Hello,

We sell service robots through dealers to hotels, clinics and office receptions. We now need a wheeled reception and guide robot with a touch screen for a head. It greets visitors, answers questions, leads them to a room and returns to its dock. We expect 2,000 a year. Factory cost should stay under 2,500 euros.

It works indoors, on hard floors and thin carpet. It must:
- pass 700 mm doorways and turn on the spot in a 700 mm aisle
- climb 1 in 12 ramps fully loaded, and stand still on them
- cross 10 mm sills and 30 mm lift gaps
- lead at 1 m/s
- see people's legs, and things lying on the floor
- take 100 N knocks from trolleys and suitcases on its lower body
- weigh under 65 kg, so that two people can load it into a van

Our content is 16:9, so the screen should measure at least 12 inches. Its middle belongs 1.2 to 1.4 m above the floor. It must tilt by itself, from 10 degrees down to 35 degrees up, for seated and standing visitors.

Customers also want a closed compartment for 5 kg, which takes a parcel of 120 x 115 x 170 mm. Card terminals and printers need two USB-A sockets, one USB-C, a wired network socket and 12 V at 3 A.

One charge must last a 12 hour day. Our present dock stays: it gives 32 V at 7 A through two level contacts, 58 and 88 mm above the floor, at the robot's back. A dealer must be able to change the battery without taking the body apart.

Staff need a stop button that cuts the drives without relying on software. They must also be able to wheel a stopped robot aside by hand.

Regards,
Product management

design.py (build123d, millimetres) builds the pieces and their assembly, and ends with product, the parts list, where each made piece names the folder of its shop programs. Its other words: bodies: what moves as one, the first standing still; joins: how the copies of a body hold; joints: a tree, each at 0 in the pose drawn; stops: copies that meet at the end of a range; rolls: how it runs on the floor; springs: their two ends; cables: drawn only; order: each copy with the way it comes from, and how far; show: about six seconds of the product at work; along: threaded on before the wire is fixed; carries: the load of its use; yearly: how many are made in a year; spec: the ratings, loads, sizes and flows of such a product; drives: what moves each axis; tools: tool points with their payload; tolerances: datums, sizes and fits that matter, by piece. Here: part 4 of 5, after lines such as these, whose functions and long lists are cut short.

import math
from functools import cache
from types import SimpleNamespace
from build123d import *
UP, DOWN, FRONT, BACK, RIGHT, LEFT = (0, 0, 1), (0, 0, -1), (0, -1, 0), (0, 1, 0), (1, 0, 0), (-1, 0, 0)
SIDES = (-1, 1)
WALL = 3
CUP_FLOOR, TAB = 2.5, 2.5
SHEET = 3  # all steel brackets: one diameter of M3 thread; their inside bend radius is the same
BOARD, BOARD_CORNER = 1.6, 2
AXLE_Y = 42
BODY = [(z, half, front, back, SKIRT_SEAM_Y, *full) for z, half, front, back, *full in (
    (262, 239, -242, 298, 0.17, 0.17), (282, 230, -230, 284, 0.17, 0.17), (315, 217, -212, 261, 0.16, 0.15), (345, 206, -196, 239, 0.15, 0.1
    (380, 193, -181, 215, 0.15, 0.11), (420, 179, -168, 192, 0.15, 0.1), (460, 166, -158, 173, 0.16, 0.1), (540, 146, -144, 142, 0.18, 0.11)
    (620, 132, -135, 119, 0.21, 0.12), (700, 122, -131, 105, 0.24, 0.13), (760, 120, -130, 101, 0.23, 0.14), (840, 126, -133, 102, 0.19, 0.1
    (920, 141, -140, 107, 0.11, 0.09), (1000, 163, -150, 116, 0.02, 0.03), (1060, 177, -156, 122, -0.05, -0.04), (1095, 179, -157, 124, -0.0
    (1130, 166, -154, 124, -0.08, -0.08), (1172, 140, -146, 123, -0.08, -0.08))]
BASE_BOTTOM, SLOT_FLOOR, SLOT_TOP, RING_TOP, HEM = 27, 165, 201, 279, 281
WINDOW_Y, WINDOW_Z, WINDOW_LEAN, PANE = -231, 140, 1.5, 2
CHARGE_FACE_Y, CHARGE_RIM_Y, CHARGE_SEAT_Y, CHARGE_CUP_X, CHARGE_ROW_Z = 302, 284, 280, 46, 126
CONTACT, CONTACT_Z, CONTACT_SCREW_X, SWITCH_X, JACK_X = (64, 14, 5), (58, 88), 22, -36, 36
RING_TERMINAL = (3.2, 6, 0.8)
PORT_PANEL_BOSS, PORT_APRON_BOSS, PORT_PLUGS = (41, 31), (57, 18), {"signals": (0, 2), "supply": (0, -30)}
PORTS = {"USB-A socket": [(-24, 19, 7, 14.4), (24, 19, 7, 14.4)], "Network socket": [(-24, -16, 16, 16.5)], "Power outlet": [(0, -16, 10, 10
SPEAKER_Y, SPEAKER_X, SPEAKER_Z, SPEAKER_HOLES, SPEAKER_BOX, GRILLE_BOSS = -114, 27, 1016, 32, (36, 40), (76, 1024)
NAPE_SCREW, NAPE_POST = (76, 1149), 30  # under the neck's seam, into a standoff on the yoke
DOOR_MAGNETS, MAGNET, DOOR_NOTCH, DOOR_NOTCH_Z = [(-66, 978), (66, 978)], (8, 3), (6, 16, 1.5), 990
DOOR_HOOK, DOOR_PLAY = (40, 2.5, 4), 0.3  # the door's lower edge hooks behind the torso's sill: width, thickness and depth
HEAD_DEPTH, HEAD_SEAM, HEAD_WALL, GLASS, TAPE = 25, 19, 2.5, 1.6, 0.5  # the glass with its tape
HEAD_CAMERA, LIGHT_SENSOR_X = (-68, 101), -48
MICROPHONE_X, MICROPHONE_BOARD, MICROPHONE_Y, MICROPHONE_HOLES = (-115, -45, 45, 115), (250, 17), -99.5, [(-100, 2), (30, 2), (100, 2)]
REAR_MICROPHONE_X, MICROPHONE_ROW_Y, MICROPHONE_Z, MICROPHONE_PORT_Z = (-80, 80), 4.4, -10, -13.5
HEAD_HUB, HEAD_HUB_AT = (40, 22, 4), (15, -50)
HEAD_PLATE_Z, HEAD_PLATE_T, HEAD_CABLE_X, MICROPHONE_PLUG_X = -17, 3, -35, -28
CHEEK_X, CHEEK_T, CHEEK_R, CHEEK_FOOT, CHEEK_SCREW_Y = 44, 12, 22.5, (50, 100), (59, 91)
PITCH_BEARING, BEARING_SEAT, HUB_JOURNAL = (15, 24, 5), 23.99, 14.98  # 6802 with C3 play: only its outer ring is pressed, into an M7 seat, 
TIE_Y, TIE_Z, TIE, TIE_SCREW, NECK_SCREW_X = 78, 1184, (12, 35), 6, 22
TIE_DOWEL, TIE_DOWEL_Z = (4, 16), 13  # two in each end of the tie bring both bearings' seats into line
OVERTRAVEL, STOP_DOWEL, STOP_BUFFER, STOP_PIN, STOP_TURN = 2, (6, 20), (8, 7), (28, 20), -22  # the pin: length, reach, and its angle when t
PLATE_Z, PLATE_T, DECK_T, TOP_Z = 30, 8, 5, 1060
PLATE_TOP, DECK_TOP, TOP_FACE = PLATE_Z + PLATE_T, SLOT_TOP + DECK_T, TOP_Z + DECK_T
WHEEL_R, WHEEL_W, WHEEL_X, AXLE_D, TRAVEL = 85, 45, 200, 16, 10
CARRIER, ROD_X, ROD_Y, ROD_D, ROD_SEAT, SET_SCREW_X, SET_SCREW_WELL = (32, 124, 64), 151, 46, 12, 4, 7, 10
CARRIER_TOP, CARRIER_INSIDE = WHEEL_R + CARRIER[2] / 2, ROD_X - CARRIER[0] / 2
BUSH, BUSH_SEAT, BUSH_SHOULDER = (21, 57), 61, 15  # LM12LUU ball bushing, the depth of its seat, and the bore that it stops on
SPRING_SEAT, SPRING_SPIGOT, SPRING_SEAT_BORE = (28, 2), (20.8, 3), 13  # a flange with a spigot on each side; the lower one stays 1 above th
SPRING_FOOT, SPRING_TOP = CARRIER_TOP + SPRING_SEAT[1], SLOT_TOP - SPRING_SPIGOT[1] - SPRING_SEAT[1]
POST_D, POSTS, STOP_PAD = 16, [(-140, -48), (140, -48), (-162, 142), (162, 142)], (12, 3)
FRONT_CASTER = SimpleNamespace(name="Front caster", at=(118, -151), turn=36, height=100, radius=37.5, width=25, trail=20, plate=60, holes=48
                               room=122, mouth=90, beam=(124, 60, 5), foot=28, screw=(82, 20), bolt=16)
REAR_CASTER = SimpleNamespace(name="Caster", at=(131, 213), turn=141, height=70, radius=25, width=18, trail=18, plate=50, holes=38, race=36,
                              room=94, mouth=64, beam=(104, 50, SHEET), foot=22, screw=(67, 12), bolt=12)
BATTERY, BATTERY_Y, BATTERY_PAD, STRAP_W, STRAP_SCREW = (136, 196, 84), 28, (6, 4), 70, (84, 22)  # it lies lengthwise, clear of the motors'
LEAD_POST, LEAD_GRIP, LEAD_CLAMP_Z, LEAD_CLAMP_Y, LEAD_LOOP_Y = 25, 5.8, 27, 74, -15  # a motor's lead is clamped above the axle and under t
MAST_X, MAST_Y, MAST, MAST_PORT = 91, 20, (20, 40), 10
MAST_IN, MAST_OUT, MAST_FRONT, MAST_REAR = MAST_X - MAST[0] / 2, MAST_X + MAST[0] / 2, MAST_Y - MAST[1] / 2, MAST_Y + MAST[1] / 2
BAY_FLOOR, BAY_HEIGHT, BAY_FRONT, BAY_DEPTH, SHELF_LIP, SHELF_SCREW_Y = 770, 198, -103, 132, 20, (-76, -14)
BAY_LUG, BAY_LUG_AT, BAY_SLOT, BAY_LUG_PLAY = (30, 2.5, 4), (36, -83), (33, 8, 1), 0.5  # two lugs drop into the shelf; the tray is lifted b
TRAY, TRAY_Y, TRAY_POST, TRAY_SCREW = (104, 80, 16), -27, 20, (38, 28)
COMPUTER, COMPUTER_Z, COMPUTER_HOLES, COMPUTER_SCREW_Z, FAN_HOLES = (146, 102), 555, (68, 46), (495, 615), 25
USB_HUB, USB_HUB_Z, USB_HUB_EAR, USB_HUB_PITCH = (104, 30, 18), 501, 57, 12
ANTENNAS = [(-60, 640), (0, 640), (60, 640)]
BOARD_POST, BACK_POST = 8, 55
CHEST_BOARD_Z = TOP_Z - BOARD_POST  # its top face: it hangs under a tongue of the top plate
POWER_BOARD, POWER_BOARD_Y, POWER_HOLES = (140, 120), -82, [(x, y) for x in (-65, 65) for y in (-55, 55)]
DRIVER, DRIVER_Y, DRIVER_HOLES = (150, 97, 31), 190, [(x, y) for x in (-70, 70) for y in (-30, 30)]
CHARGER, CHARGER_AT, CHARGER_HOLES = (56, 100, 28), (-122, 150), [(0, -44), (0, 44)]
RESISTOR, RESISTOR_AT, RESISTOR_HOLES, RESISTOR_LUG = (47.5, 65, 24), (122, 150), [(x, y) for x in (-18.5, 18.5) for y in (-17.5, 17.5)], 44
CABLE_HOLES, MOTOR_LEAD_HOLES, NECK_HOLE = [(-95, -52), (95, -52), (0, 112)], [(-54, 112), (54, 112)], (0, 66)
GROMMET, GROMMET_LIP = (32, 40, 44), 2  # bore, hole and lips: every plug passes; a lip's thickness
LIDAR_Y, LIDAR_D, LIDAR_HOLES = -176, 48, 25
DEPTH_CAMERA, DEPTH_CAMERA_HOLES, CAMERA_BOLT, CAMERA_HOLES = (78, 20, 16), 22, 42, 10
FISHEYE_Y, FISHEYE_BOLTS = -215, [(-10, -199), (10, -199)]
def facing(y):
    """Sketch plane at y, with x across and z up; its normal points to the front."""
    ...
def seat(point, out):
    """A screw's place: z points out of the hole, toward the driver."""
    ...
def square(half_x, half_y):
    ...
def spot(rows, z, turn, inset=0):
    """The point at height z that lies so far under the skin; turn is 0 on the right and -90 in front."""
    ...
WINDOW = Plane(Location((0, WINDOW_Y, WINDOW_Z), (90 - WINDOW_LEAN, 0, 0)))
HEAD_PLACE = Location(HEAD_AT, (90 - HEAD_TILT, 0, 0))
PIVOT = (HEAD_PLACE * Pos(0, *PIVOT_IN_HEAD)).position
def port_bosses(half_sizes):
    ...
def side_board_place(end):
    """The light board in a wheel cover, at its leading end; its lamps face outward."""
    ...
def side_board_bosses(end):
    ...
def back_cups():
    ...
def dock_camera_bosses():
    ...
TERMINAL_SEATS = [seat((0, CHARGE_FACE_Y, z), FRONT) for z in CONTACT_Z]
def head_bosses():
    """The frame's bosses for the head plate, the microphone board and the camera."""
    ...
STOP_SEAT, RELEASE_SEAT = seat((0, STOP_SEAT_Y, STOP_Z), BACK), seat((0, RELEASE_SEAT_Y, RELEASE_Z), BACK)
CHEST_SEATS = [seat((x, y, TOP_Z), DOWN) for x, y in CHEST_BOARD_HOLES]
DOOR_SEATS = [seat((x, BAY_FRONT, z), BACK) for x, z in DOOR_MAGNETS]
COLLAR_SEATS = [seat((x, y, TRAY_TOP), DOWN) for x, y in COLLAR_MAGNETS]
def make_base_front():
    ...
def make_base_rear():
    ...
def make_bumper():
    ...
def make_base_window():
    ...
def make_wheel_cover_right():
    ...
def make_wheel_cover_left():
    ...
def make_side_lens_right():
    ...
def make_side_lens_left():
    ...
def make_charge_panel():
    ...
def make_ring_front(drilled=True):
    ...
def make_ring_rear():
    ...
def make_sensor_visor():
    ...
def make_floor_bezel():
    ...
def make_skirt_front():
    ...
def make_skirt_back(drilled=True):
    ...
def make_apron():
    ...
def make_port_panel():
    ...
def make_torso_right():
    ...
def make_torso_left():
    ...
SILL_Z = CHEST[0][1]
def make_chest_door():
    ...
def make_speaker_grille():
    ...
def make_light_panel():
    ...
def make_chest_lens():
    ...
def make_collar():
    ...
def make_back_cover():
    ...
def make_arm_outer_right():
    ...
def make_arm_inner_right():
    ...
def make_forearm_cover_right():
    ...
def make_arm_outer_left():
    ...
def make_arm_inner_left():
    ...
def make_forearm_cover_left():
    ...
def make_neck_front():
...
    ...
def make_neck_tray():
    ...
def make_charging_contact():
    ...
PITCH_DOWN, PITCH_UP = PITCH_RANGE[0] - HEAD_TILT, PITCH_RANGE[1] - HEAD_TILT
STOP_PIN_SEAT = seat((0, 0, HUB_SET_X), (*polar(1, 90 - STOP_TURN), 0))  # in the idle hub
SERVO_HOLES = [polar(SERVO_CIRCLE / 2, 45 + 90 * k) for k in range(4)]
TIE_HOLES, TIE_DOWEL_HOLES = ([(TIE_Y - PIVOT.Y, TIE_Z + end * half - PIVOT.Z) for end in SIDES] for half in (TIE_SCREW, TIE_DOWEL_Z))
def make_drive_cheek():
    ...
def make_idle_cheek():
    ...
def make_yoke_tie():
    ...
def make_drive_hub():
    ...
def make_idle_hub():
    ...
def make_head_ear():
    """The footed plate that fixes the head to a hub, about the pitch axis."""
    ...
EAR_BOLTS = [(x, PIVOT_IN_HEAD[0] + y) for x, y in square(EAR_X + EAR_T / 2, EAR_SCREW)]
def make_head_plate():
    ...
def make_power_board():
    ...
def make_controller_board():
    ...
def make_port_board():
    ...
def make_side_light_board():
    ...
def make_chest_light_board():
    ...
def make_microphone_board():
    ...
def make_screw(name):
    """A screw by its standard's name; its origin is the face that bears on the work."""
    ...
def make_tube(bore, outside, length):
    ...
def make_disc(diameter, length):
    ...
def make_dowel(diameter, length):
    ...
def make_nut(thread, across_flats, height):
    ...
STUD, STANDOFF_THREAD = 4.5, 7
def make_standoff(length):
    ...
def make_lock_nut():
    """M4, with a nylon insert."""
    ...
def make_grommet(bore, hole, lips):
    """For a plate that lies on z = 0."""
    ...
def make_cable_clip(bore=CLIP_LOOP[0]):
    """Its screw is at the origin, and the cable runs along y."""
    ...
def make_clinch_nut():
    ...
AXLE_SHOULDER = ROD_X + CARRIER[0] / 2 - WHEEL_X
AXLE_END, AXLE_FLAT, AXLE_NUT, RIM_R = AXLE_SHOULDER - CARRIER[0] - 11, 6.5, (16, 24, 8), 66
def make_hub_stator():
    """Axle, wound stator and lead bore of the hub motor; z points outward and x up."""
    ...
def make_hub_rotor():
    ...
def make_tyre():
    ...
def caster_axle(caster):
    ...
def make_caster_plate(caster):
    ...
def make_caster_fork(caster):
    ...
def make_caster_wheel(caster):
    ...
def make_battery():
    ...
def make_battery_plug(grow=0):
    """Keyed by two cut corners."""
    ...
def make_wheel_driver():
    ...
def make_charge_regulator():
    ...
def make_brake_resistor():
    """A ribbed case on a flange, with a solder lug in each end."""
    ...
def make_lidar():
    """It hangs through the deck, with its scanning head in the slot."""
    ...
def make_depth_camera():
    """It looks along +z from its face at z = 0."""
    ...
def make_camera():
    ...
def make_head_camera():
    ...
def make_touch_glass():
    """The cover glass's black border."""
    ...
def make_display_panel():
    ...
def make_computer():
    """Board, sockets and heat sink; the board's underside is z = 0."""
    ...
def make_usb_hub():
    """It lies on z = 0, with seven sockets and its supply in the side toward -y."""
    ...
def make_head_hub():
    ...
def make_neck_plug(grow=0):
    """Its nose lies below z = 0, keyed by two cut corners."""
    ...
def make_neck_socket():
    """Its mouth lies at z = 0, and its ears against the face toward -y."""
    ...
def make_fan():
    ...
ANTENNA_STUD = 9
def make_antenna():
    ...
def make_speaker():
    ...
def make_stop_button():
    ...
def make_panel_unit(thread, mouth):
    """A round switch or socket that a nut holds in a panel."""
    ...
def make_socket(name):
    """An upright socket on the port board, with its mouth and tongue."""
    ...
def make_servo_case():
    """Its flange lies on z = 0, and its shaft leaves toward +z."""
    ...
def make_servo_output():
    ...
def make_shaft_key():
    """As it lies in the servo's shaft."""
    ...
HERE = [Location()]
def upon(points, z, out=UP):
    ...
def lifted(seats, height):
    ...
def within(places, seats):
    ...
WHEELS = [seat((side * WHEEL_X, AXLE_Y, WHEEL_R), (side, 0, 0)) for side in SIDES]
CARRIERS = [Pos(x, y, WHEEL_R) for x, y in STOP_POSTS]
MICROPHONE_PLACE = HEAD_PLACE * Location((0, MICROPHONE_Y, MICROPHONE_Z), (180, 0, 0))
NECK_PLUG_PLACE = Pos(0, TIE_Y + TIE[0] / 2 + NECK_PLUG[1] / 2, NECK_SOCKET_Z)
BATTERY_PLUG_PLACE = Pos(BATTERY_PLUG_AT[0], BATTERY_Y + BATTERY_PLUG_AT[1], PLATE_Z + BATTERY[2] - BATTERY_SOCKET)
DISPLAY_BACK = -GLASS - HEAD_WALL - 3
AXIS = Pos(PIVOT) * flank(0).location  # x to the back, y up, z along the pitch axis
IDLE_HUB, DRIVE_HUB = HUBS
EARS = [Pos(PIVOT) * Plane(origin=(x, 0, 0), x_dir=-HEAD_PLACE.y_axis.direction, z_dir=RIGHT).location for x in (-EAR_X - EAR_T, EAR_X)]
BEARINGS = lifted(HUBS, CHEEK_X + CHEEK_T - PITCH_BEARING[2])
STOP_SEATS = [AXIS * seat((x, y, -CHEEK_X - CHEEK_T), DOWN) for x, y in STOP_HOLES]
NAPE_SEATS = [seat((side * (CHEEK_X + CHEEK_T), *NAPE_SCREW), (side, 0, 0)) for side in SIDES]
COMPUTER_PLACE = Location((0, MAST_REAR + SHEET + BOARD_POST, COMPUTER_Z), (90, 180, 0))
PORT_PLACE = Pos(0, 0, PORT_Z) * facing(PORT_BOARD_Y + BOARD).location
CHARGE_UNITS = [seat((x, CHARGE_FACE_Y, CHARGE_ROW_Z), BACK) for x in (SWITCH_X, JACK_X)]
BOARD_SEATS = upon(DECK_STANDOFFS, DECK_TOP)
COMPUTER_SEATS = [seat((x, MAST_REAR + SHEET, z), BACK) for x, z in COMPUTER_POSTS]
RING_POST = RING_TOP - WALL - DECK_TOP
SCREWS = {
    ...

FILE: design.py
    "Head screw": ("TAPPING 2.9x13", within([HEAD_PLACE], lifted(head_cups(), CUP_FLOOR))),
    "Dock camera screw": ("TAPPING 2.9x16", lifted(dock_camera_bosses(), 10)),
    "Port panel screw": ("TAPPING 2.9x9.5", lifted(port_bosses(PORT_PANEL_BOSS), BOARD)),
    "Port board screw": ("TAPPING 2.9x9.5", lifted(port_bosses(PORT_APRON_BOSS), BOARD)),
    "Light board screw": ("TAPPING 2.9x9.5", [place * at for place, side in zip(COVER_PLACES, SIDES) for at in lifted(side_board_bosses(-side), BOARD)]),
    "Microphone screw": ("TAPPING 2.2x6.5", within([HEAD_PLACE], lifted(head_bosses()[1], BOARD))),
    "Head camera screw": ("TAPPING 2.2x6.5", within([HEAD_PLACE], lifted(head_bosses()[2], 1.5)))}

AT = {
    **{name: seats for name, (_, seats) in SCREWS.items()},
    "Post": upon(POSTS, PLATE_TOP), "Guide rod": upon(RODS, PLATE_TOP - ROD_SEAT), "Rebound buffer": upon(RODS, PLATE_TOP), "Spring": upon(RODS, SPRING_FOOT),
    "Spring seat": upon(RODS, SPRING_FOOT - SPRING_SEAT[1] / 2) + upon(RODS, SPRING_TOP + SPRING_SEAT[1] / 2),
    "Lead standoff": CARRIER_LEAD_SEATS + DECK_LEAD_SEATS, "Lead clamp": lifted(CARRIER_LEAD_SEATS + DECK_LEAD_SEATS, LEAD_POST),
    "Stop post": upon(STOP_POSTS, STOP_POST_FOOT), "Bump pad": upon(STOP_POSTS, STOP_POST_FOOT - STOP_PAD[1]),
    "Wheel carrier": CARRIERS, "Guide bush": upon(RODS, CARRIER_TOP - BUSH_SEAT),
    "Hub stator": WHEELS, "Hub rotor": WHEELS, "Tyre": WHEELS, "Axle nut": lifted(WHEELS, AXLE_SHOULDER - CARRIER[0] - AXLE_NUT[2]),
    **{f"{caster.name} {part}": places for caster in CASTERS for part, places in (
        ("beam", lifted(beam_places(caster), PLATE_TOP)), ("plate", beam_places(caster)), ("fork", upon(swivels(caster), 0)), ("wheel", within(upon(swivels(caster), 0), [caster_axle(caster)])))},
    "Caster nut": [at for caster in CASTERS for at in within(beam_places(caster), upon(caster_bolts(caster), caster.height - 3, DOWN))],
    "Antenna nut": [seat((x, MAST_REAR, z), FRONT) for x, z in ANTENNAS],
    "Terminal post": TERMINAL_SEATS, "Ring terminal": lifted(TERMINAL_SEATS, BOARD_POST), "Cable clip": CLIPS,
    "Grommet": upon(CABLE_HOLES + MOTOR_LEAD_HOLES, SLOT_TOP) + upon([NECK_HOLE], TOP_Z),
    **{name: [MICROPHONE_PLACE * Pos(x, MICROPHONE_ROW_Y, BOARD) for x in row] for name, row in (("Microphone boot", MICROPHONE_X), ("Rear microphone boot", REAR_MICROPHONE_X))},
    "Ring bracket": RING_BRACKET_PLACES, "Cover block": BLOCK_PLACES, "Pod bracket": POD_BRACKETS, "Depth camera": [*POD_CAMERAS, FLOOR_CAMERA],
    "Charging contact": [Pos(0, 0, z) * facing(CHARGE_FACE_Y + CONTACT[2]).location for z in CONTACT_Z],
    "Mast upright": [Pos(side * MAST_X, MAST_Y, DECK_TOP) for side in SIDES], "Mast foot": FOOT_PLACES,
    "Board standoff": BOARD_SEATS + COMPUTER_SEATS + CHEST_SEATS, "Ring standoff": upon(RING_STANDOFFS, DECK_TOP), "Tray standoff": upon(TRAY_POSTS, TOP_FACE), "Back standoff": lifted(back_cups(), -BACK_POST),
    "Bay shelf": [Pos(0, 0, BAY_FLOOR), Location((0, 0, BAY_FLOOR + BAY_HEIGHT), (0, 180, 0))], "Torso bracket": [Pos(-MAST_OUT - SHEET, 0), Pos(MAST_OUT, 0)],
    "Antenna": [seat((x, MAST_REAR + SHEET, z), BACK) for x, z in ANTENNAS], "Speaker": [Pos(x, 0, z) * facing(SPEAKER_Y).location for x, z in SPEAKERS],
    "Side light board": [place * side_board_place(-side) for place, side in zip(COVER_PLACES, SIDES)],
    **{name: [PORT_PLACE * Pos(x, z, BOARD) for x, z, _, _ in mouths] for name, mouths in PORTS.items()},
    "Door magnet": lifted(DOOR_SEATS, -MAGNET[1]), "Collar magnet": lifted(COLLAR_SEATS, -MAGNET[1]),
    "Bearing outer ring": BEARINGS, "Bearing inner ring": BEARINGS, "Stop dowel": lifted(STOP_SEATS, -CHEEK_T), "Stop buffer": STOP_SEATS, "Head ear": EARS,
    "Nape standoff": NAPE_SEATS, "Tie dowel": [AXIS * seat((x, y, side * (CHEEK_X - TIE_DOWEL[1] / 2)), (0, 0, side)) for side in SIDES for x, y in TIE_DOWEL_HOLES],
    "Clinch nut": within([HEAD_PLACE], upon(EAR_BOLTS, HEAD_PLATE_Z + HEAD_PLATE_T))}


def each(name, piece=None):
    """All copies of a piece, or of a screw."""
    piece = make_screw(SCREWS[name][0]) if piece is None else piece
    return [at * piece for at in AT[name]]


if __name__ == "__main__":
    assembly = Compound(children=[
        Pos(0, 0, PLATE_Z) * make_bottom_plate(),  # Bottom plate-1
        *each("Post", make_post()),  # Post
        *each("Guide rod", make_guide_rod()),  # Guide rod
        *each("Rebound buffer", make_tube(ROD_D - 0.4, 20, WHEEL_R - CARRIER[2] / 2 - TRAVEL - PLATE_TOP)),  # Rebound buffer
        *each("Spring", make_spring()),  # Spring
        *each("Spring seat", make_spring_seat()),  # Spring seat
        *each("Stop post", make_stop_post()),  # Stop post
        *each("Bump pad", make_disc(*STOP_PAD)),  # Bump pad
        *each("Wheel carrier", make_wheel_carrier()),  # Wheel carrier
        *each("Guide bush", make_tube(ROD_D + 0.02, BUSH[0] - 0.02, BUSH[1])),  # Guide bush
        *each("Hub stator", make_hub_stator()),  # Hub stator
        *each("Hub rotor", make_hub_rotor()),  # Hub rotor
        *each("Tyre", make_tyre()),  # Tyre
        *each("Axle nut", make_nut(*AXLE_NUT)),  # Axle nut
        *each("Lead standoff", make_standoff(LEAD_POST)),  # Lead standoff
        *each("Lead clamp", make_cable_clip(LEAD_GRIP)),  # Lead clamp
        *each("Front caster beam", make_front_caster_beam()),  # Front caster beam
        *each("Front caster plate", make_caster_plate(FRONT_CASTER)),  # Front caster plate
        *each("Front caster fork", make_caster_fork(FRONT_CASTER)),  # Front caster fork
        *each("Front caster wheel", make_caster_wheel(FRONT_CASTER)),  # Front caster wheel
        *each("Caster beam", make_caster_beam()),  # Caster beam
        *each("Caster plate", make_caster_plate(REAR_CASTER)),  # Caster plate
        *each("Caster fork", make_caster_fork(REAR_CASTER)),  # Caster fork
        *each("Caster wheel", make_caster_wheel(REAR_CASTER)),  # Caster wheel
        *each("Caster nut", make_lock_nut()),  # Caster nut
        Pos(0, BATTERY_Y, PLATE_Z - SHEET) * make_battery_tray(),  # Battery tray-1
        Pos(0, BATTERY_Y, PLATE_Z) * make_battery(),  # Battery-1
        BATTERY_PLUG_PLACE * make_battery_plug(),  # Battery plug-1
        Pos(0, BATTERY_Y, PLATE_Z + BATTERY[2]) * make_battery_pad(),  # Battery pad-1
        Pos(0, BATTERY_Y, PLATE_Z) * make_battery_strap(),  # Battery strap-1
        Pos(0, FISHEYE_Y, PLATE_TOP) * make_fisheye_bracket(),  # Fisheye bracket-1
        Pos(0, 0, WINDOW_Z) * facing(FISHEYE_Y).location * make_camera(),  # Fisheye camera-1
        make_charge_bracket(),  # Charge bracket-1
        make_charge_panel(),  # Charge panel-1
        *each("Charging contact", make_charging_contact()),  # Charging contact
        *each("Terminal post", make_standoff(BOARD_POST)),  # Terminal post
        *each("Ring terminal", make_tube(*RING_TERMINAL)),  # Ring terminal
        Location((0, CHARGE_FACE_Y - 20, CHARGE_ROW_Z), (-90, 0, 0)) * make_camera(),  # Dock camera-1
        CHARGE_UNITS[0] * make_panel_unit(19, 0.8),  # Power switch-1
        CHARGE_UNITS[0] * Pos(0, 0, -WALL - 3) * make_nut(19, 22, 3),  # Switch nut-1
        CHARGE_UNITS[1] * make_panel_unit(16, 10),  # Charge socket-1
        CHARGE_UNITS[1] * Pos(0, 0, -WALL - 3) * make_nut(16, 19, 3),  # Socket nut-1
        Pos(0, 0, SLOT_TOP) * make_deck(),  # Deck-1
        *each("Grommet", make_grommet(*GROMMET)),  # Grommet
        *each("Cable clip", make_cable_clip()),  # Cable clip
        *each("Cover block", make_cover_block()),  # Cover block
        Pos(0, LIDAR_Y, DECK_TOP) * make_lidar(),  # Lidar-1
        *each("Pod bracket", make_pod_bracket()),  # Pod bracket
        FLOOR_BRACKET * make_floor_camera_bracket(),  # Floor camera bracket-1
        *each("Depth camera", make_depth_camera()),  # Depth camera
        *each("Board standoff", make_standoff(BOARD_POST)),  # Board standoff
        Pos(0, POWER_BOARD_Y, DECK_TOP + BOARD_POST) * make_power_board(),  # Power board-1
        Pos(0, AXLE_Y, DECK_TOP + BOARD_POST) * make_controller_board(),  # Controller board-1
        Pos(0, DRIVER_Y, DECK_TOP) * make_wheel_driver(),  # Wheel driver-1
        Pos(*CHARGER_AT, DECK_TOP) * make_charge_regulator(),  # Charge regulator-1
        Pos(*RESISTOR_AT, DECK_TOP) * make_brake_resistor(),  # Brake resistor-1
        *each("Ring standoff", make_standoff(RING_POST)),  # Ring standoff
        *each("Ring bracket", make_ring_bracket()),  # Ring bracket
        make_base_front(),  # Base front-1
        make_base_rear(),  # Base rear-1
        make_bumper(),  # Bumper-1
        WINDOW.location * make_base_window(),  # Base window-1
        COVER_PLACES[0] * make_wheel_cover_left(),  # Wheel cover left-1
        COVER_PLACES[1] * make_wheel_cover_right(),  # Wheel cover right-1
        COVER_PLACES[0] * make_side_lens_left(),  # Side lens left-1
        COVER_PLACES[1] * make_side_lens_right(),  # Side lens right-1
        *each("Side light board", make_side_light_board()),  # Side light board
        make_ring_front(),  # Ring front-1
        make_ring_rear(),  # Ring rear-1
        make_floor_bezel(),  # Floor bezel-1

        make_sensor_visor(),  # Sensor visor-1
        *each("Mast upright", make_mast_upright()),  # Mast upright
        *each("Mast foot", make_mast_foot()),  # Mast foot
        make_skirt_rib_left(),  # Skirt rib left-1
        make_skirt_rib_right(),  # Skirt rib right-1
        make_apron_frame(),  # Apron frame-1
        make_waist_plate(),  # Waist plate-1
        make_computer_plate(),  # Computer plate-1
        COMPUTER_PLACE * make_computer(),  # Computer-1
        COMPUTER_PLACE * Pos(0, 0, 16) * make_fan(),  # Fan-1
        Pos(0, 0, USB_HUB_Z) * facing(MAST_REAR).location * make_usb_hub(),  # USB hub-1
        *each("Antenna", make_antenna()),  # Antenna
        *each("Antenna nut", make_nut(5, 8, 4.7)),  # Antenna nut
        make_bay_liner(),  # Bay liner-1
        *each("Bay shelf", make_bay_shelf()),  # Bay shelf
        Pos(0, 0, BAY_FLOOR) * make_bay_tray(),  # Bay tray-1
        *each("Back standoff", make_standoff(BACK_POST)),  # Back standoff
        *each("Torso bracket", make_torso_bracket()),  # Torso bracket
        Pos(0, 0, TOP_Z) * make_top_plate(),  # Top plate-1
        make_speaker_bracket(),  # Speaker bracket-1
        *each("Speaker", make_speaker()),  # Speaker
        make_speaker_grille(),  # Speaker grille-1
        Pos(0, 0, CHEST_BOARD_Z - BOARD) * make_chest_light_board(),  # Chest light board-1
        make_light_panel(),  # Light panel-1
        make_chest_lens(),  # Chest lens-1
        *each("Tray standoff", make_standoff(TRAY_POST)),  # Tray standoff
        Pos(0, TRAY_Y, TOP_FACE + TRAY_POST) * make_neck_tray(),  # Neck tray-1
        make_apron(),  # Apron-1
        make_port_panel(),  # Port panel-1
        PORT_PLACE * make_port_board(),  # Port board-1
        *each("USB-A socket", make_socket("USB-A socket")),  # USB-A socket
        *each("USB-C socket", make_socket("USB-C socket")),  # USB-C socket
        *each("Network socket", make_socket("Network socket")),  # Network socket
        *each("Power outlet", make_socket("Power outlet")),  # Power outlet
        make_skirt_front(),  # Skirt front-1
        make_skirt_back(),  # Skirt back-1
        make_torso_left(),  # Torso left-1
        make_torso_right(),  # Torso right-1
        make_arm_inner_left(),  # Arm inner left-1
        make_arm_inner_right(),  # Arm inner right-1
        make_arm_outer_left(),  # Arm outer left-1
        make_arm_outer_right(),  # Arm outer right-1
        make_forearm_cover_left(),  # Forearm cover left-1
        make_forearm_cover_right(),  # Forearm cover right-1
        make_chest_door(),  # Chest door-1
        *each("Door magnet", make_disc(*MAGNET)),  # Door magnet
        make_collar(),  # Collar-1
        *each("Collar magnet", make_disc(*MAGNET)),  # Collar magnet
        make_back_cover(),  # Back cover-1
        STOP_SEAT * Pos(0, 0, CUP_FLOOR) * make_stop_button(),  # Stop button-1
        STOP_SEAT * Pos(0, 0, -5) * make_nut(22, 27, 5),  # Button nut-1
        RELEASE_SEAT * Pos(0, 0, CUP_FLOOR) * make_panel_unit(19, 0.8),  # Release button-1
        RELEASE_SEAT * Pos(0, 0, -3) * make_nut(19, 22, 3),  # Switch nut-2
        AXIS * Pos(0, 0, CHEEK_X) * make_drive_cheek(),  # Drive cheek-1
        AXIS * Pos(0, 0, -CHEEK_X) * make_idle_cheek(),  # Idle cheek-1
        Pos(0, TIE_Y, TIE_Z) * make_yoke_tie(),  # Yoke tie-1
        *each("Tie dowel", make_dowel(*TIE_DOWEL)),  # Tie dowel
        *each("Nape standoff", make_standoff(NAPE_POST)),  # Nape standoff
        AXIS * Pos(0, 0, CHEEK_X) * make_servo_case(),  # Pitch servo case-1
        DRIVE_HUB * Pos(0, 0, CHEEK_X) * make_servo_output(),  # Pitch servo output-1
        DRIVE_HUB * Pos(0, 0, CHEEK_X) * make_shaft_key(),  # Shaft key-1
        NECK_PLUG_PLACE * make_neck_socket(),  # Neck socket-1
        NECK_PLUG_PLACE * make_neck_plug(),  # Neck plug-1
        *each("Bearing outer ring", make_tube(18.4, *PITCH_BEARING[1:])),  # Bearing outer ring
        *each("Bearing inner ring", make_tube(PITCH_BEARING[0], 17.9, PITCH_BEARING[2])),  # Bearing inner ring
        DRIVE_HUB * make_drive_hub(),  # Drive hub-1
        IDLE_HUB * make_idle_hub(),  # Idle hub-1
        IDLE_HUB * STOP_PIN_SEAT * Pos(0, 0, STOP_PIN[1] - STOP_PIN[0]) * make_dowel(STOP_DOWEL[0], STOP_PIN[0]),  # Stop pin-1
        *each("Stop dowel", make_dowel(*STOP_DOWEL)),  # Stop dowel
        *each("Stop buffer", make_tube(STOP_DOWEL[0] - 0.3, *STOP_BUFFER)),  # Stop buffer
        make_neck_front(),  # Neck front-1
        make_neck_back(),  # Neck back-1
        *each("Head ear", make_head_ear()),  # Head ear
        HEAD_PLACE * make_head_frame(),  # Head frame-1
        HEAD_PLACE * make_head_back(),  # Head back-1
        HEAD_PLACE * Pos(0, 0, HEAD_PLATE_Z) * make_head_plate(),  # Head plate-1
        *each("Clinch nut", make_clinch_nut()),  # Clinch nut
        HEAD_PLACE * Pos(0, 0, -GLASS) * make_screen_tape(),  # Screen tape-1
        HEAD_PLACE * make_touch_glass(),  # Touch glass-1
        HEAD_PLACE * make_display_panel(),  # Display panel-1
        HEAD_PLACE * Pos(*HEAD_CAMERA, -10) * make_head_camera(),  # Head camera-1
        HEAD_PLACE * Pos(*HEAD_HUB_AT, DISPLAY_BACK) * make_head_hub(),  # Head hub-1
        MICROPHONE_PLACE * make_microphone_board(),  # Microphone board-1
        *each("Microphone boot", make_microphone_boot()),  # Microphone boot
        *each("Rear microphone boot", make_rear_microphone_boot()),  # Rear microphone boot
        *each("Rod screw"),  # Rod screw
        *each("Plate screw"),  # Plate screw
        *each("Deck screw"),  # Deck screw
        *each("Stop post screw"),  # Stop post screw
        *each("Axle set screw"),  # Axle set screw
        *each("Lead clamp screw"),  # Lead clamp screw
        *each("Front caster screw"),  # Front caster screw
        *each("Front beam screw"),  # Front beam screw
        *each("Caster screw"),  # Caster screw
        *each("Beam screw"),  # Beam screw
        *each("Strap screw"),  # Strap screw
        *each("Hatch screw"),  # Hatch screw
        *each("Fisheye bracket screw"),  # Fisheye bracket screw
        *each("Charge bracket screw"),  # Charge bracket screw
        *each("Foot screw"),  # Foot screw
        *each("Rib screw"),  # Rib screw
        *each("Apron frame screw"),  # Apron frame screw
        *each("Camera bracket screw"),  # Camera bracket screw
        *each("Ring bracket screw"),  # Ring bracket screw
        *each("Driver screw"),  # Driver screw
        *each("Charger screw"),  # Charger screw
        *each("Resistor screw"),  # Resistor screw
        *each("Block screw"),  # Block screw
        *each("Mast screw"),  # Mast screw
        *each("Top screw"),  # Top screw
        *each("Cheek screw"),  # Cheek screw
        *each("Foot cross screw"),  # Foot cross screw
        *each("Waist cross screw"),  # Waist cross screw
        *each("Bay cross screw"),  # Bay cross screw
        *each("Bracket cross screw"),  # Bracket cross screw
        *each("Rib cross screw"),  # Rib cross screw
        *each("USB hub screw"),  # USB hub screw
        *each("Neck socket screw"),  # Neck socket screw
        *each("Shelf screw"),  # Shelf screw
        *each("Speaker bracket screw"),  # Speaker bracket screw
        *each("Tie screw"),  # Tie screw
        *each("Ear screw"),  # Ear screw
        *each("Hub set screw"),  # Hub set screw
        *each("Servo screw"),  # Servo screw
        *each("Hub screw"),  # Hub screw
        *each("Fisheye screw"),  # Fisheye screw
        *each("Fan screw"),  # Fan screw
        *each("Lidar screw"),  # Lidar screw
        *each("Depth camera screw"),  # Depth camera screw
        *each("Speaker screw"),  # Speaker screw
        *each("Tray screw"),  # Tray screw
        *each("Ring top screw"),  # Ring top screw
        *each("Visor screw"),  # Visor screw
        *each("Cover screw"),  # Cover screw
        *each("Cover tab screw"),  # Cover tab screw
        *each("Charge panel screw"),  # Charge panel screw
        *each("Torso screw"),  # Torso screw
        *each("Nape screw"),  # Nape screw
        *each("Back cover screw"),  # Back cover screw
        *each("Board screw"),  # Board screw
        *each("Chest board screw"),  # Chest board screw
        *each("Computer screw"),  # Computer screw
        *each("Contact screw"),  # Contact screw
        *each("Terminal screw"),  # Terminal screw
        *each("Clip screw"),  # Clip screw
        *each("Skirt screw"),  # Skirt screw
        *each("Ring screw"),  # Ring screw
        *each("Base screw"),  # Base screw
        *each("Light panel screw"),  # Light panel screw
        *each("Neck screw"),  # Neck screw
        *each("Skirt boss screw"),  # Skirt boss screw
        *each("Apron screw"),  # Apron screw
        *each("Grille screw"),  # Grille screw
        *each("Arm mount screw"),  # Arm mount screw
        *each("Arm screw"),  # Arm screw
        *each("Head screw"),  # Head screw
        *each("Dock camera screw"),  # Dock camera screw
        *each("Port panel screw"),  # Port panel screw
        *each("Port board screw"),  # Port board screw
        *each("Light board screw"),  # Light board screw
        *each("Microphone screw"),  # Microphone screw
        *each("Head camera screw"),  # Head camera screw
    ])


# ---------------------------------------------------------------- product

SILVER, GUNMETAL, GRAPHITE = "#d3d4d8 paint", "#6f6f73 paint", "#48484b paint"
MADE = {
    ("PC-ABS", SILVER): ["Base front", "Base rear", "Ring front", "Ring rear", "Floor bezel", "Apron", "Torso left", "Torso right", "Arm outer left", "Arm outer right", "Neck back"],
    ("PC-ABS", GUNMETAL): ["Skirt front", "Skirt back", "Chest door", "Wheel cover left", "Wheel cover right", "Sensor visor", "Port panel", "Arm inner left", "Arm inner right", "Back cover", "Light panel"],
    ("PC-ABS", GRAPHITE): ["Forearm cover left", "Forearm cover right", "Head frame", "Head back"],
    ("PC-ABS", "#2b2b2d plastic"): ["Speaker grille", "Collar", "Neck front", "Charge panel", "Bay tray"],
    ("silicone", "black rubber"): ["Microphone boot", "Rear microphone boot"],
    ("PC", "#2fb4f0 plastic"): ["Chest lens", "Side lens left", "Side lens right"],  # diffusing
    ("acrylic", "#3a3a40 plastic"): ["Base window"],  # smoked
    ("rubber EPDM", "#38383b rubber"): ["Bumper"],
    ("foam", "black foam"): ["Battery pad", "Screen tape"],
    ("mild steel S235", "zinc steel"): ["Bottom plate", "Deck", "Top plate", "Front caster beam"],
    ("free-cutting steel 11SMnPb30", "zinc steel"): ["Spring seat"],
    ("steel DC01", "zinc steel"): ["Caster beam", "Battery tray", "Battery strap", "Fisheye bracket", "Charge bracket", "Ring bracket", "Pod bracket", "Floor camera bracket", "Mast foot", "Skirt rib left",
                                   "Skirt rib right", "Apron frame", "Waist plate", "Computer plate", "Bay liner", "Bay shelf", "Torso bracket", "Speaker bracket", "Neck tray"],
    ("aluminium 6061-T6", "aluminium"): ["Post", "Stop post", "Wheel carrier", "Cover block", "Drive cheek", "Idle cheek", "Yoke tie"],
    ("aluminium 6061-T6", "black anodised aluminium"): ["Head ear"],
    ("aluminium 6063-T6", "aluminium"): ["Mast upright"],
    ("aluminium 5052-H32", "aluminium"): ["Head plate"],
    ("hardened shaft steel", "steel"): ["Guide rod"],
    ("stainless steel 303", "stainless steel"): ["Drive hub", "Idle hub"],
    ("spring steel", "steel"): ["Spring"],
    ("brass C260", "nickel"): ["Charging contact"],
    ("FR4", "green plastic"): ["Power board", "Controller board", "Port board", "Side light board", "Chest light board", "Microphone board"]}


def thread(d, start, end, at=(0, 0), male=False, pitch=None):
    return {"male": male, "d": d, "pitch": pitch or PITCH[d], "from": [*at, start], "to": [*at, end]}


def bought(name, material, finish, grams, *threads):
    return {"bought": name, "material": material, "finish": finish, "grams": grams, **({"threads": list(threads)} if threads else {})}


def standoff(length):
    return bought(f"hex standoff M3 x {length}, male-female", "brass", "brass", round(0.2 * length, 1), thread(3, 0, -STUD, male=True), thread(3, length, length - STANDOFF_THREAD))


HUB_MOTOR = "6.5 inch brushless hub servo motor 24 V 150 W, 5 N m rated, 13 N m peak, with Hall sensors, 4096 count encoder and solid tyre"
CASTER, LARGE_CASTER = "swivel caster 50 mm with polyurethane wheel, 40 kg", "swivel caster 75 mm with polyurethane wheel, 60 kg"
SERVO = "geared bus servo 42 mm, 12 V 10 W, planetary 189:1, 2.5 N m rated, with absolute magnetic encoder"
DISPLAY = "14 inch 1080p touch display 12 V 6 W"
BOUGHT = {
    **{name: {"bought": size} for name, (size, _) in SCREWS.items()},
    **{name: {"bought": SCREWS[name][0], "finish": "blackened steel"} for name in ("Skirt screw", "Ring screw", "Torso screw", "Cover screw", "Hub screw", "Ear screw")},
    "Hub stator": bought(HUB_MOTOR, "steel", "steel", 1500, thread(AXLE_D, AXLE_END, AXLE_SHOULDER - CARRIER[0] + 2, male=True, pitch=1.5)),
    "Hub rotor": bought(HUB_MOTOR, "aluminium", "black anodised aluminium", 1050), "Tyre": bought(HUB_MOTOR, "rubber", "black rubber", 450),
    "Axle nut": bought("thin lock nut M16 x 1.5", "steel", "zinc steel", 18, thread(AXLE_D, 0, AXLE_NUT[2], pitch=1.5)),
    "Guide bush": bought("linear ball bushing LM12LUU 12 x 21 x 57", "steel", "steel", 80), "Rebound buffer": bought("rubber buffer ring 11.6 x 20 x 5", "rubber", "black rubber", 1.2),
    "Bump pad": bought("self-adhesive rubber pad 12 x 3", "rubber", "black rubber", 0.5),
    "Caster plate": bought(CASTER, "steel", "zinc steel", 90), "Caster fork": bought(CASTER, "steel", "zinc steel", 80), "Caster wheel": bought(CASTER, "polyurethane", "grey plastic", 45),
    "Front caster plate": bought(LARGE_CASTER, "steel", "zinc steel", 140), "Front caster fork": bought(LARGE_CASTER, "steel", "zinc steel", 120),
    "Front caster wheel": bought(LARGE_CASTER, "polyurethane", "grey plastic", 110),
    "Lead clamp": bought("screw-down cable clamp for a 6 mm lead", "PA6", "black plastic", 1), "Lead standoff": standoff(LEAD_POST),
    "Battery": bought("lithium battery pack 7S6P 25.55 V 30 Ah (766 Wh), 30 A, with fuse, protection board, balancer, thermistor and CAN gauge", "plastic", "#2a62c4 plastic", 5500),
    "Battery plug": bought("keyed plug XT90 (2 + 2), 45 A, on the battery lead", "plastic", "#e8c020 plastic", 12),
    "Wheel driver": bought("two-axis hub servo driver 24 V, 15 A an axis, CAN, with short-circuit braking", "aluminium", "black anodised aluminium", 450),
    "Charge regulator": bought("charge regulator with two reverse-blocking 32 V inputs and a status output for each, 29.4 V 7 A out", "aluminium", "aluminium", 220),
    "Lidar": bought("2D lidar scanner 5 V 2 W, 240 degrees, class 1", "plastic", "black plastic", 120),
    "Depth camera": bought("USB depth camera 5 V 2 W", "aluminium", "black plastic", 45, *(thread(3, -DEPTH_CAMERA[2], 7 - DEPTH_CAMERA[2], (side * DEPTH_CAMERA_HOLES, 0)) for side in SIDES)),
    "Fisheye camera": bought("USB fisheye camera 5 V 1 W", "plastic", "black plastic", 16), "Dock camera": bought("USB infrared docking camera 5 V 1 W", "plastic", "black plastic", 16),
    "Head camera": bought("2 megapixel wide-angle camera module 5 V", "plastic", "black plastic", 3),
    "Touch glass": bought(DISPLAY, "glass", "#17171a plastic", 45), "Display panel": bought(DISPLAY, "glass", "#2c2e48 plastic", 480),
    "Computer": bought("eight-core Android computer 12 V 15 W, 8 GB, 64 GB, 4G and Wi-Fi, with heat sink and audio amplifier", "FR4", "green plastic", 230, *(thread(3, 16, 8, at) for at in square(FAN_HOLES, FAN_HOLES))),
    "USB hub": bought("seven-port USB 3 hub, 5 V 3 A supply, with flange", "plastic", "black plastic", 70), "Head hub": bought("three-port USB 2.0 hub board, 12 V in, 5 V 1 A out, self-adhesive", "FR4", "green plastic", 6),
    "Neck socket": bought("latching 30-way socket with ears, 3 A", "plastic", "black plastic", 5), "Neck plug": bought("latching 30-way plug, 3 A, on the head cable", "plastic", "black plastic", 4),
    "Fan": bought("fan 60 x 10, 12 V 1 W", "plastic", "black plastic", 25), "Antenna": bought("stub antenna, 4G and Wi-Fi, M5 stud", "plastic", "black plastic", 6, thread(5, 0, -ANTENNA_STUD, male=True)),
    "Speaker": bought("speaker 40 mm in a sealed box, 4 ohm 5 W", "plastic", "black plastic", 55),
    "Stop button": bought("emergency stop button 22 mm, latching, two break contacts, 24 V 3 A", "plastic", "#c81e1e plastic", 40, thread(22, 0, -16, male=True, pitch=1.5)),
    "Button nut": bought("panel nut M22 x 1.5", "plastic", "black plastic", 3, thread(22, 0, 5, pitch=1.5)),
    "Power switch": bought("latching power switch 19 mm, 36 V 20 A", "stainless steel", "stainless steel", 22, thread(19, 0, -13, male=True, pitch=1)),
    "Release button": bought("momentary push button 19 mm, one break contact, 36 V 20 A", "stainless steel", "stainless steel", 22, thread(19, 0, -13, male=True, pitch=1)),
    "Brake resistor": bought("wirewound brake resistor 0.47 ohm 100 W in an aluminium case, for chassis mounting", "aluminium", "aluminium", 115),
    "Switch nut": bought("panel nut M19 x 1", "brass", "nickel", 4, thread(19, 0, 3, pitch=1)),
    "Charge socket": bought("two-pole charge socket 16 mm, 36 V 10 A", "zinc", "nickel", 14, thread(16, 0, -13, male=True, pitch=1)),
    "Socket nut": bought("panel nut M16 x 1", "brass", "nickel", 3, thread(16, 0, 3, pitch=1)),
    "USB-A socket": bought("upright USB 2.0 A socket", "steel", "nickel", 2), "USB-C socket": bought("upright USB-C socket, 7.5 high", "steel", "nickel", 1),
    "Network socket": bought("upright RJ45 socket", "steel", "nickel", 4), "Power outlet": bought("upright barrel socket 5.5 x 2.1, 12 V 3 A", "plastic", "black plastic", 2),
    "Pitch servo case": bought(SERVO, "steel", "blackened steel", 400, *(thread(3, 0, -7, at) for at in SERVO_HOLES)), "Pitch servo output": bought(SERVO, "steel", "steel", 20),
    "Bearing outer ring": {"bought": "BEARING 6802"}, "Bearing inner ring": {"bought": "BEARING 6802"}, "Clinch nut": {"bought": "CLINCH M4"}, "Tie dowel": {"bought": "ISO2338 4x16"},
    "Stop pin": bought("hardened dowel pin ISO 8734 6 x 28", "bearing steel 100Cr6", "steel", 6.2), "Stop dowel": bought("hardened dowel pin ISO 8734 6 x 20", "bearing steel 100Cr6", "steel", 4.4),
    "Stop buffer": bought("rubber sleeve 5.7 x 8 x 7", "rubber", "black rubber", 0.2), "Caster nut": {"bought": "ISO10511 M4"}, "Antenna nut": {"bought": "ISO4032 M5"},
    "Grommet": bought("rubber grommet 32 x 40 for 5 mm plate", "rubber", "black rubber", 6), "Shaft key": bought("parallel key DIN 6885 A 2 x 2 x 14", "steel C45", "steel", 0.4),
    "Cable clip": bought("screw-down cable clip 6 mm", "PA6", "black plastic", 1), "Ring terminal": bought("crimp ring terminal M3, 1.5 mm2", "copper", "tin", 0.15), "Terminal post": standoff(BOARD_POST),
    "Door magnet": {"bought": "MAGNET 8x3"}, "Collar magnet": {"bought": "MAGNET 8x3"},
    "Board standoff": standoff(BOARD_POST), "Ring standoff": standoff(RING_POST), "Tray standoff": standoff(TRAY_POST), "Back standoff": standoff(BACK_POST), "Nape standoff": standoff(NAPE_POST)}


def copies(*names, where=lambda point: True):
    """The copies of these pieces, or those of them whose place passes a test."""
    return [f"{name}-{k + 1}" for name in names for k, at in enumerate(AT.get(name, HERE)) if where(at.position)]


def on_side(side):
    return lambda point: point.X * side > 0


def near(x, y, reach):
    return lambda point: math.hypot(point.X - x, point.Y - y) < reach


def put(names, way=None, travel=60, **test):
    return {"put": copies(*names.split(", "), **test), **({"from": list(way), "travel": travel} if way else {})}


def driven(name, travel=None, where=lambda point: True):
    """The steps that drive these screws or standoffs, one for each direction."""
    ways = {}
    for k, at in enumerate(AT[name]):
        if where(at.position):
            ways.setdefault(tuple(round(v, 4) + 0 for v in at.z_axis.direction), []).append(f"{name}-{k + 1}")
    length = travel or float(SCREWS[name][0].split("x")[-1]) + 2
    return [{"put": names, "from": list(way), "travel": length} for way, names in ways.items()]


def group(name, steps, way, travel):
    return [{"group": name, "steps": steps}, {"put": ["@" + name], "from": list(way), "travel": travel}]


def one(name, way=None, travel=60):
    return {"put": [name], **({"from": list(way), "travel": travel} if way else {})}


HAND = {-1: "left", 1: "right"}
HEAD_OUT, HEAD_IN = (tuple(round(v * way, 4) for v in HEAD_PLACE.z_axis.direction) for way in (1, -1))


def on_carrier(side):
    return lambda point: point.X * side > 0 and point.Z < SPRING_FOOT


def lead_clamps(where):
    return [*driven("Lead standoff", 10, where), *driven("Lead clamp", 10, where), *driven("Lead clamp screw", where=where)]


def wheel_module(side):
    here, out, inward = {"where": on_carrier(side)}, (side, 0, 0), (-side, 0, 0)
    return group(f"{HAND[side]} wheel module", [
        put("Wheel carrier", **here), *driven("Guide bush", 65, **here), put("Hub stator, Hub rotor, Tyre", out, 60, **here), put("Axle nut", inward, 20, **here), *driven("Axle set screw", 25, **here),
        *lead_clamps(**here), put("Spring seat", UP, 10, **here)], UP, 200)


def caster_module(caster, place):
    """The nuts come in from the beam's open sides, and the screws are driven from above."""
    name, here, across, drop = caster.name, near(place.position.X, place.position.Y, 40), place.y_axis.direction, caster.bolt - caster.beam[2] - 2
    nuts = [{"put": copies("Caster nut", where=lambda point: here(point) and (point - place.position).dot(across) * end > 0), "path": [[0, 0, -drop], tuple(across * end * 30)]} for end in SIDES]
    steps = [put(f"{name} beam", where=here), put(f"{name} plate, {name} fork, {name} wheel", DOWN, 90, where=here), *driven(f"{name} screw", where=here), *nuts]
    return group(f"{HAND[math.copysign(1, place.position.X)]} {name.lower()}", steps, UP, 80)


def camera_module(k, bracket):
    place = AT["Depth camera"][k]
    return group(f"depth camera {k + 1}", [one(bracket), one(f"Depth camera-{k + 1}", tuple(place.z_axis.direction), 20), *driven("Depth camera screw", where=near(place.position.X, place.position.Y, 40))], UP, 80)


def cover_module(side):
    hand, here, inward = HAND[side], {"where": on_side(side)}, (-side, 0, 0)
    steps = [put(f"Wheel cover {hand}"), put(f"Side lens {hand}", (side, 0, 0), 25), put("Side light board", inward, 25, **here), *driven("Light board screw", **here)]
    return group(f"{HAND[side]} wheel cover", steps, (side, 0, 0), 70)


def torso_module(side):
    hand, here, out = HAND[side], {"where": on_side(side)}, (side, 0, 0)
    arm_steps = [put(f"Arm inner {hand}"), put(f"Arm outer {hand}", out), put(f"Forearm cover {hand}", out), *driven("Arm screw", 25, **here)]
    return group(f"{hand} torso", [put(f"Torso {hand}"), *group(f"{hand} arm", arm_steps, out, 70), *driven("Arm mount screw", **here)], out, 200)


low, below_top, high = (lambda point: point.Z < 300), (lambda point: point.Z < 1000), (lambda point: point.Z > 1000)
under_deck = lambda point: point.Z > SPRING_FOOT
ORDER = [
    put("Bottom plate"), *(step for caster in CASTERS for place in beam_places(caster) for step in caster_module(caster, place)), *driven("Front beam screw"), *driven("Beam screw"),
    put("Guide rod, Post", UP), *driven("Rod screw"), *driven("Plate screw"),
    put("Rebound buffer", UP, 180), *wheel_module(-1), *wheel_module(1), put("Spring", UP, 110), put("Spring seat", UP, 20, where=under_deck),
    put("Fisheye bracket, Charge bracket", UP, 180), *driven("Fisheye bracket screw"), *driven("Charge bracket screw"), put("Fisheye camera", FRONT), *driven("Fisheye screw"),
    *group("charge panel", [put("Charge panel"), put("Charging contact", BACK, 20), *driven("Contact screw"), *driven("Terminal post", 10), put("Ring terminal", FRONT, 10), *driven("Terminal screw"),
                            put("Power switch, Charge socket", BACK, 30), put("Switch nut, Socket nut", FRONT, 30), put("Dock camera", FRONT, 30), *driven("Dock camera screw")], BACK, 60), *driven("Charge panel screw", 30),
    *group("deck and mast", [put("Deck"), put("Grommet", UP, 12, where=low), put("Stop post, Cover block", DOWN), *driven("Stop post screw"), *driven("Block screw"), put("Bump pad", DOWN, 20), *lead_clamps(under_deck),
                             put("Mast upright", UP), *driven("Mast screw"), put("Mast foot", UP, MAST_LENGTH + 10), *driven("Foot cross screw"), *driven("Foot screw")], UP, 120), *driven("Deck screw"),
    *group("base front", [put("Base front"), put("Bumper", FRONT, 150), put("Base window", FRONT, 20)], FRONT, 300), put("Base rear", BACK, 300), *driven("Base screw"),
    *cover_module(-1), *cover_module(1), *driven("Cover screw"), *driven("Cover tab screw"),
    put("Lidar, Wheel driver, Charge regulator, Brake resistor, Ring bracket", UP),
    *driven("Lidar screw"), *driven("Driver screw"), *driven("Charger screw"), *driven("Resistor screw"), *driven("Ring bracket screw"),
    *camera_module(0, "Pod bracket-1"), *camera_module(1, "Pod bracket-2"), *camera_module(2, "Floor camera bracket-1"), *driven("Camera bracket screw"),
    *driven("Board standoff", 10, low), put("Power board, Controller board", UP, MAST_LENGTH), *driven("Board screw"), *driven("Ring standoff", 10),
    *group("ring front", [put("Ring front"), put("Floor bezel", FRONT, 20)], UP, 900), put("Ring rear", UP, 900), *driven("Ring top screw"), *driven("Ring screw"), put("Sensor visor", FRONT, 150), *driven("Visor screw"),
    put("Waist plate", FRONT, 200), *driven("Waist cross screw"),
    put("Skirt rib left, Skirt rib right", UP, 900), *driven("Rib screw"), put("Apron frame", UP, 300), *driven("Apron frame screw"),
    *group("computer", [put("Computer plate"), *driven("Board standoff", 10, lambda point: below_top(point) and not low(point)), put("Computer", BACK, 20), *driven("Computer screw"), put("Fan", BACK, 20), *driven("Fan screw"),
                        *driven("Antenna", 12), *driven("Antenna nut", 10), put("USB hub", FRONT, 20), *driven("USB hub screw")], BACK, 100), *driven("Rib cross screw"),
    *group("chest bay", [put("Bay liner"), put("Bay shelf", FRONT, 140), *driven("Shelf screw"), *driven("Back standoff", 10),
                         put("Cable clip", BACK, 10), *driven("Clip screw")], FRONT, 220), *driven("Bay cross screw"),
    *(put("Torso bracket", (side, 0, 0), 30, where=on_side(side)) for side in SIDES), *driven("Bracket cross screw"),
    *group("shoulder frame", [
        put("Top plate"), put("Grommet", UP, 12, where=high), *driven("Board standoff", 10, high), put("Chest light board", DOWN, 30), *driven("Chest board screw"),
        *group("speakers", [put("Speaker bracket"), put("Speaker", FRONT, 50), *driven("Speaker screw")], DOWN, 30), *driven("Speaker bracket screw"), put("Speaker grille", FRONT, 60), *driven("Grille screw"),
        *driven("Tray standoff", 10), put("Neck tray", UP, 30), *driven("Tray screw"),
        *group("light panel", [put("Light panel"), put("Chest lens", UP, 60)], UP, 80), *driven("Light panel screw"),
        *group("pitch yoke", [
            put("Drive cheek"), put("Bearing outer ring, Bearing inner ring", RIGHT, 20, where=on_side(1)),
            *group("servo", [put("Pitch servo case, Pitch servo output"), put("Shaft key", tuple(DRIVE_HUB.x_axis.direction), 10)], LEFT, 40), *driven("Servo screw"),
            put("Drive hub", RIGHT, 30), *driven("Hub set screw", 20), *group("tie", [put("Yoke tie"), *driven("Tie dowel", 12)], LEFT, 30), put("Neck socket", BACK, 20), *driven("Neck socket screw"),
            *group("idle side", [put("Idle cheek"), put("Bearing outer ring, Bearing inner ring", LEFT, 20, where=on_side(-1)), put("Stop dowel", LEFT, 20), put("Stop buffer", LEFT, 12),
                                 *group("idle hub", [put("Idle hub"), put("Stop pin", tuple((IDLE_HUB * STOP_PIN_SEAT).z_axis.direction), 20)], LEFT, 30)], LEFT, 40),
            *driven("Tie screw"), *driven("Nape standoff", 10)], UP, 60), *driven("Cheek screw")], UP, 120), *driven("Top screw"),
    *group("apron", [put("Apron"), *group("ports", [put("Port board"), put(", ".join(PORTS), FRONT, 20), put("Port panel", FRONT, 30), *driven("Port panel screw")], BACK, 60), *driven("Port board screw")], FRONT, 200),
    *driven("Apron screw"), *torso_module(-1), *torso_module(1), *driven("Torso screw", 50), *driven("Nape screw", 30),
    put("Skirt front", FRONT, 300), *driven("Skirt boss screw"), put("Skirt back", BACK, 340), *driven("Skirt screw"),
    *group("back cover", [put("Back cover"), put("Stop button, Release button", BACK, 60), put("Button nut", FRONT, 50), one("Switch nut-2", FRONT, 30)], BACK, 80), *driven("Back cover screw", 30),
    {"put": ["Bay tray-1"], "path": [[0, 0, BAY_LUG[2] + BAY_LUG_PLAY], [0, -180, 0]]},
    {"group": "chest door", "steps": [put("Chest door"), put("Door magnet", BACK, 20)]},
    {"put": ["@chest door"], "turn": {"at": [0, spot(BODY, SILL_Z, -90).Y, SILL_Z], "axis": RIGHT, "angle": 12}, "path": [[0, 0, DOOR_HOOK[2] - 0.5], [0, -80, 0]]},
    {"group": "collar", "steps": [put("Collar"), put("Collar magnet", DOWN, 40)]}, {"put": ["@collar"], "path": [[0, 0, 25], [0, -220, 20]]},
    put("Neck front", FRONT, 150), *(put("Head ear", (side, 0, 0), 30, where=on_side(side)) for side in SIDES), *driven("Hub screw"),
    *group("head", [put("Head frame"), put("Screen tape", HEAD_OUT, 10), put("Touch glass, Display panel", HEAD_OUT, 20), put("Head camera, Head hub", HEAD_IN, 30), *driven("Head camera screw"),
                    *group("microphones", [put("Microphone board"), put("Microphone boot, Rear microphone boot", HEAD_IN, 10)], HEAD_IN, 30), *driven("Microphone screw"),
                    *group("head plate", [put("Head plate"), put("Clinch nut", HEAD_OUT, 10)], HEAD_IN, 30), put("Head back", HEAD_IN, 30), *driven("Head screw")], HEAD_OUT, 150), *driven("Ear screw"),
    {"put": ["Neck plug-1"], "path": [[0, 0, 8], [0, 60, 0]]}, put("Neck back", BACK, 150), *driven("Neck screw", 60),
    # The pack is plugged in just under the hatch
    *group("battery", [put("Battery tray"), put("Battery", UP, 40), put("Battery pad", UP, 20), put("Battery strap", UP, 100), *driven("Strap screw"), put("Battery plug", UP, 20)], DOWN, 120), *driven("Hatch screw")]

HEAD_BODY = ["Pitch servo output", "Shaft key", "Bearing inner ring", "Drive hub", "Idle hub", "Hub set screw", "Stop pin", "Head ear", "Hub screw", "Ear screw", "Head frame", "Head back", "Head plate", "Clinch nut",
             "Screen tape", "Touch glass", "Display panel", "Head camera", "Head camera screw", "Head hub", "Microphone board", "Microphone boot", "Rear microphone boot", "Microphone screw", "Head screw"]
BODIES = {"frame": [], "head": copies(*HEAD_BODY)}
# The pitch range is the controller's; the stop pin meets a buffer two degrees past each end
JOINTS = [{"name": "head pitch", "type": "hinge", "on": "frame", "moves": "head", "at": tuple(PIVOT), "axis": LEFT, "range": [PITCH_DOWN, PITCH_UP]}]
STOPS, WHEELS_ON_FLOOR = [], []
for k, side in enumerate(SIDES, 1):
    hand, axle = HAND[side], [side * WHEEL_X, AXLE_Y, WHEEL_R]
    BODIES[f"{hand} carrier"] = copies("Wheel carrier", "Guide bush", "Hub stator", "Axle nut", "Axle set screw", "Spring seat", "Lead standoff", "Lead clamp", "Lead clamp screw", where=on_carrier(side))
    BODIES[f"{hand} wheel"] = [f"Hub rotor-{k}", f"Tyre-{k}"]
    # The floor holds each carrier up against its two springs, and moves it
    JOINTS += [{"name": f"{hand} suspension", "type": "slide", "on": "frame", "moves": f"{hand} carrier", "at": [side * ROD_X, AXLE_Y - ROD_Y, WHEEL_R], "axis": UP, "range": [-TRAVEL, TRAVEL], "holds_by": "load"},
               {"name": f"{hand} wheel", "type": "hinge", "on": f"{hand} carrier", "moves": f"{hand} wheel", "at": axle, "axis": RIGHT}]
    STOPS += [{"joint": f"{hand} suspension", "at": -TRAVEL, "between": [f"Wheel carrier-{k}", f"Rebound buffer-{2 * k}"]}, {"joint": f"{hand} suspension", "at": TRAVEL, "between": [f"Wheel carrier-{k}", f"Bump pad-{k}"]}]
    WHEELS_ON_FLOOR.append([f"{hand} wheel", f"Tyre-{k}"])
    for caster in CASTERS:
        name, (x, y) = f"{hand} {caster.name.lower()}", swivels(caster)[k - 1]
        BODIES[f"{name} fork"], BODIES[f"{name} wheel"] = [f"{caster.name} fork-{k}"], [f"{caster.name} wheel-{k}"]
        JOINTS += [{"name": f"{name} swivel", "type": "hinge", "on": "frame", "moves": f"{name} fork", "at": [x, y, caster.height - 7], "axis": UP},
                   {"name": f"{name} wheel", "type": "hinge", "on": f"{name} fork", "moves": f"{name} wheel", "at": [x, y + caster.trail, caster.radius], "axis": RIGHT}]
        WHEELS_ON_FLOOR.append([f"{name} wheel", f"{caster.name} wheel-{k}"])

JOINS = [
    *([name, f"Wheel carrier-{k // 2 + 1}", "glue"] for k, name in enumerate(copies("Guide bush"))),  # retaining compound
    *([name, "Microphone board-1", "glue"] for name in copies("Microphone boot", "Rear microphone boot")), ["Head hub-1", "Display panel-1", "glue"],
    ["Battery plug-1", "Battery-1", "press"], ["Neck plug-1", "Neck socket-1", "press"], ["Bay tray-1", "Bay shelf-1", "rests"],
    *([f"Bump pad-{k}", f"Stop post-{k}", "glue"] for k in (1, 2)), ["Battery pad-1", "Battery-1", "glue"],
    *([f"Rebound buffer-{k}", f"Guide rod-{k}", "press"] for k in (1, 2, 3, 4)),
    ["Bumper-1", "Base front-1", "glue"], ["Base window-1", "Base front-1", "glue"], ["Floor bezel-1", "Ring front-1", "glue"], ["Chest lens-1", "Light panel-1", "glue"],
    *([f"Side lens {hand}-1", f"Wheel cover {hand}-1", "glue"] for hand in HAND.values()),
    *([name, "Port board-1", "solder"] for name in copies(*PORTS)),
    *([name, "Chest door-1", "glue"] for name in copies("Door magnet")), *([name, "Bay shelf-2", "magnet"] for name in copies("Door magnet")),
    *([name, "Collar-1", "glue"] for name in copies("Collar magnet")), *([name, "Neck tray-1", "magnet"] for name in copies("Collar magnet")),
    ["Bearing outer ring-1", "Idle cheek-1", "press"], ["Bearing outer ring-2", "Drive cheek-1", "press"], *([name, "Yoke tie-1", "press"] for name in copies("Tie dowel")),
    ["Stop pin-1", "Idle hub-1", "press"], *([f"Stop dowel-{k}", "Idle cheek-1", "press"] for k in (1, 2)), *([f"Stop buffer-{k}", f"Stop dowel-{k}", "press"] for k in (1, 2)),
    *([name, "Head plate-1", "press"] for name in copies("Clinch nut")), ["Screen tape-1", "Head frame-1", "glue"], ["Touch glass-1", "Screen tape-1", "glue"]]

# Rails
#   25.55 V, 30 A: battery > plug > 30 A fuse on the power board; 29.4 V, 7 A back from the charge regulator, which the dock contacts or the socket feed with 32 V
#   25.55 V, 20 A at peak torque and speed: two 30 A relays in series, both behind the stop button, with precharge > wheel driver > both hub motors, whose Hall sensors and encoders share their leads
#     At a standstill the driver holds each wheel with 2.6 N m at most: that is enough for a 5 degree ramp, but a push of about 59 N on the head from behind tips the robot before it rolls away
#   25.55 V, 7 A: 10 A fuse > power switch > the four converters
#   12 V, 5 A, of which 3.7 are drawn: power board > computer > display, head hub, fan, speakers' amplifier and the three USB ports
#   12 V, 3 A: power board > controller > three light boards; behind the stop button's third relay > pitch servo
#   12 V, 3 A: power board > port board's outlet
#   5 V, 3.5 A, of which 2.4 are drawn: power board > USB hub > five cameras; and controller (3.3 V on board, with the inertial unit) > lidar
#   5 V, 1 A: head hub > head camera and microphone board (3.3 V on board)
# Signals
#   controller: CAN to the wheel driver and the pack's gauge, RS-485 to the pitch servo and its encoder, serial to the lidar, the stop button's second contact, the relays' coils and
#     the motor rail's voltage (before a start each relay is proved open, and the brake loop by how fast the precharge dies away), the regulator's "on dock" and "on lead" (which bars the drives)
#   USB hub: three depth cameras, fisheye, dock camera and controller; head hub: touch, head camera and the microphone board's USB audio
#   computer: USB hub, port board, three antennas; one head cable, parted at the neck, for the display and the head hub
# On the power and controller boards only leads with the same job have the same plug
# On the 30 A rail, from the pack to the board and on to the wheel driver, each pole is a 12 AWG silicone wire of its own


def cable(d, colour, *corners, starts_on="frame", riding=1):
    """A lead along corners that are rounded at four diameters; its first points ride on the body that it starts on."""
    points = [Vector(c) for c in corners]
    ways = [(b - a).normalized() for a, b in zip(points, points[1:])]
    room = [(b - a).length * (0.95 if k in (0, len(ways) - 1) else 0.48) for k, (a, b) in enumerate(zip(points, points[1:]))]
    stations = [(points[0], ways[0])]
    for k, corner in enumerate(points[1:-1]):
        cut = min(4 * d * math.tan(math.radians(ways[k].get_angle(ways[k + 1])) / 2) + 1, room[k], room[k + 1])
        stations += [(corner - ways[k] * cut, ways[k]), (corner + ways[k + 1] * cut, ways[k + 1])]
    stations.append((points[-1], ways[-1]))
    return {"d": d, "finish": f"{colour} rubber", "through": [[starts_on if k < riding else "frame", tuple(point), tuple(way)] for k, (point, way) in enumerate(stations)]}


def arch(start, end, z):
    return [start, (*start[:2], z), (*end[:2], z), end]


def in_head(x, y, z):
    return tuple((HEAD_PLACE * Pos(x, y, z)).position)


def up_to_computer(x, y=56):
    """Up behind the mast, into the computer's lower row of sockets."""
    return [(x, y, 400), (x, y, COMPUTER_Z - COMPUTER[1] / 2)]


def up_to_hub(k):
    """Up between the uprights, into the USB hub's socket k."""
    return [(USB_HUB_PITCH * (k - 3.5), MAST_REAR - USB_HUB[2] / 2, z) for z in (400, USB_HUB_Z - USB_HUB[1] / 2)]


def down_to_computer(x):
    """Down behind the chest bay, into the computer's upper row of sockets."""
    return [(x, 58, 1000), (x, 58, COMPUTER_Z + COMPUTER[1] / 2)]


def down_the_mast(x, plug):
    """Through a clip behind the chest bay, in front of the computer's plate, and down to a plug on the deck's boards."""
    return [(x, TRUNK_Y, 930), (x, TRUNK_Y, 735), (x, 12, 690), (x, 12, 380), (*plug[:2], 290), plug]
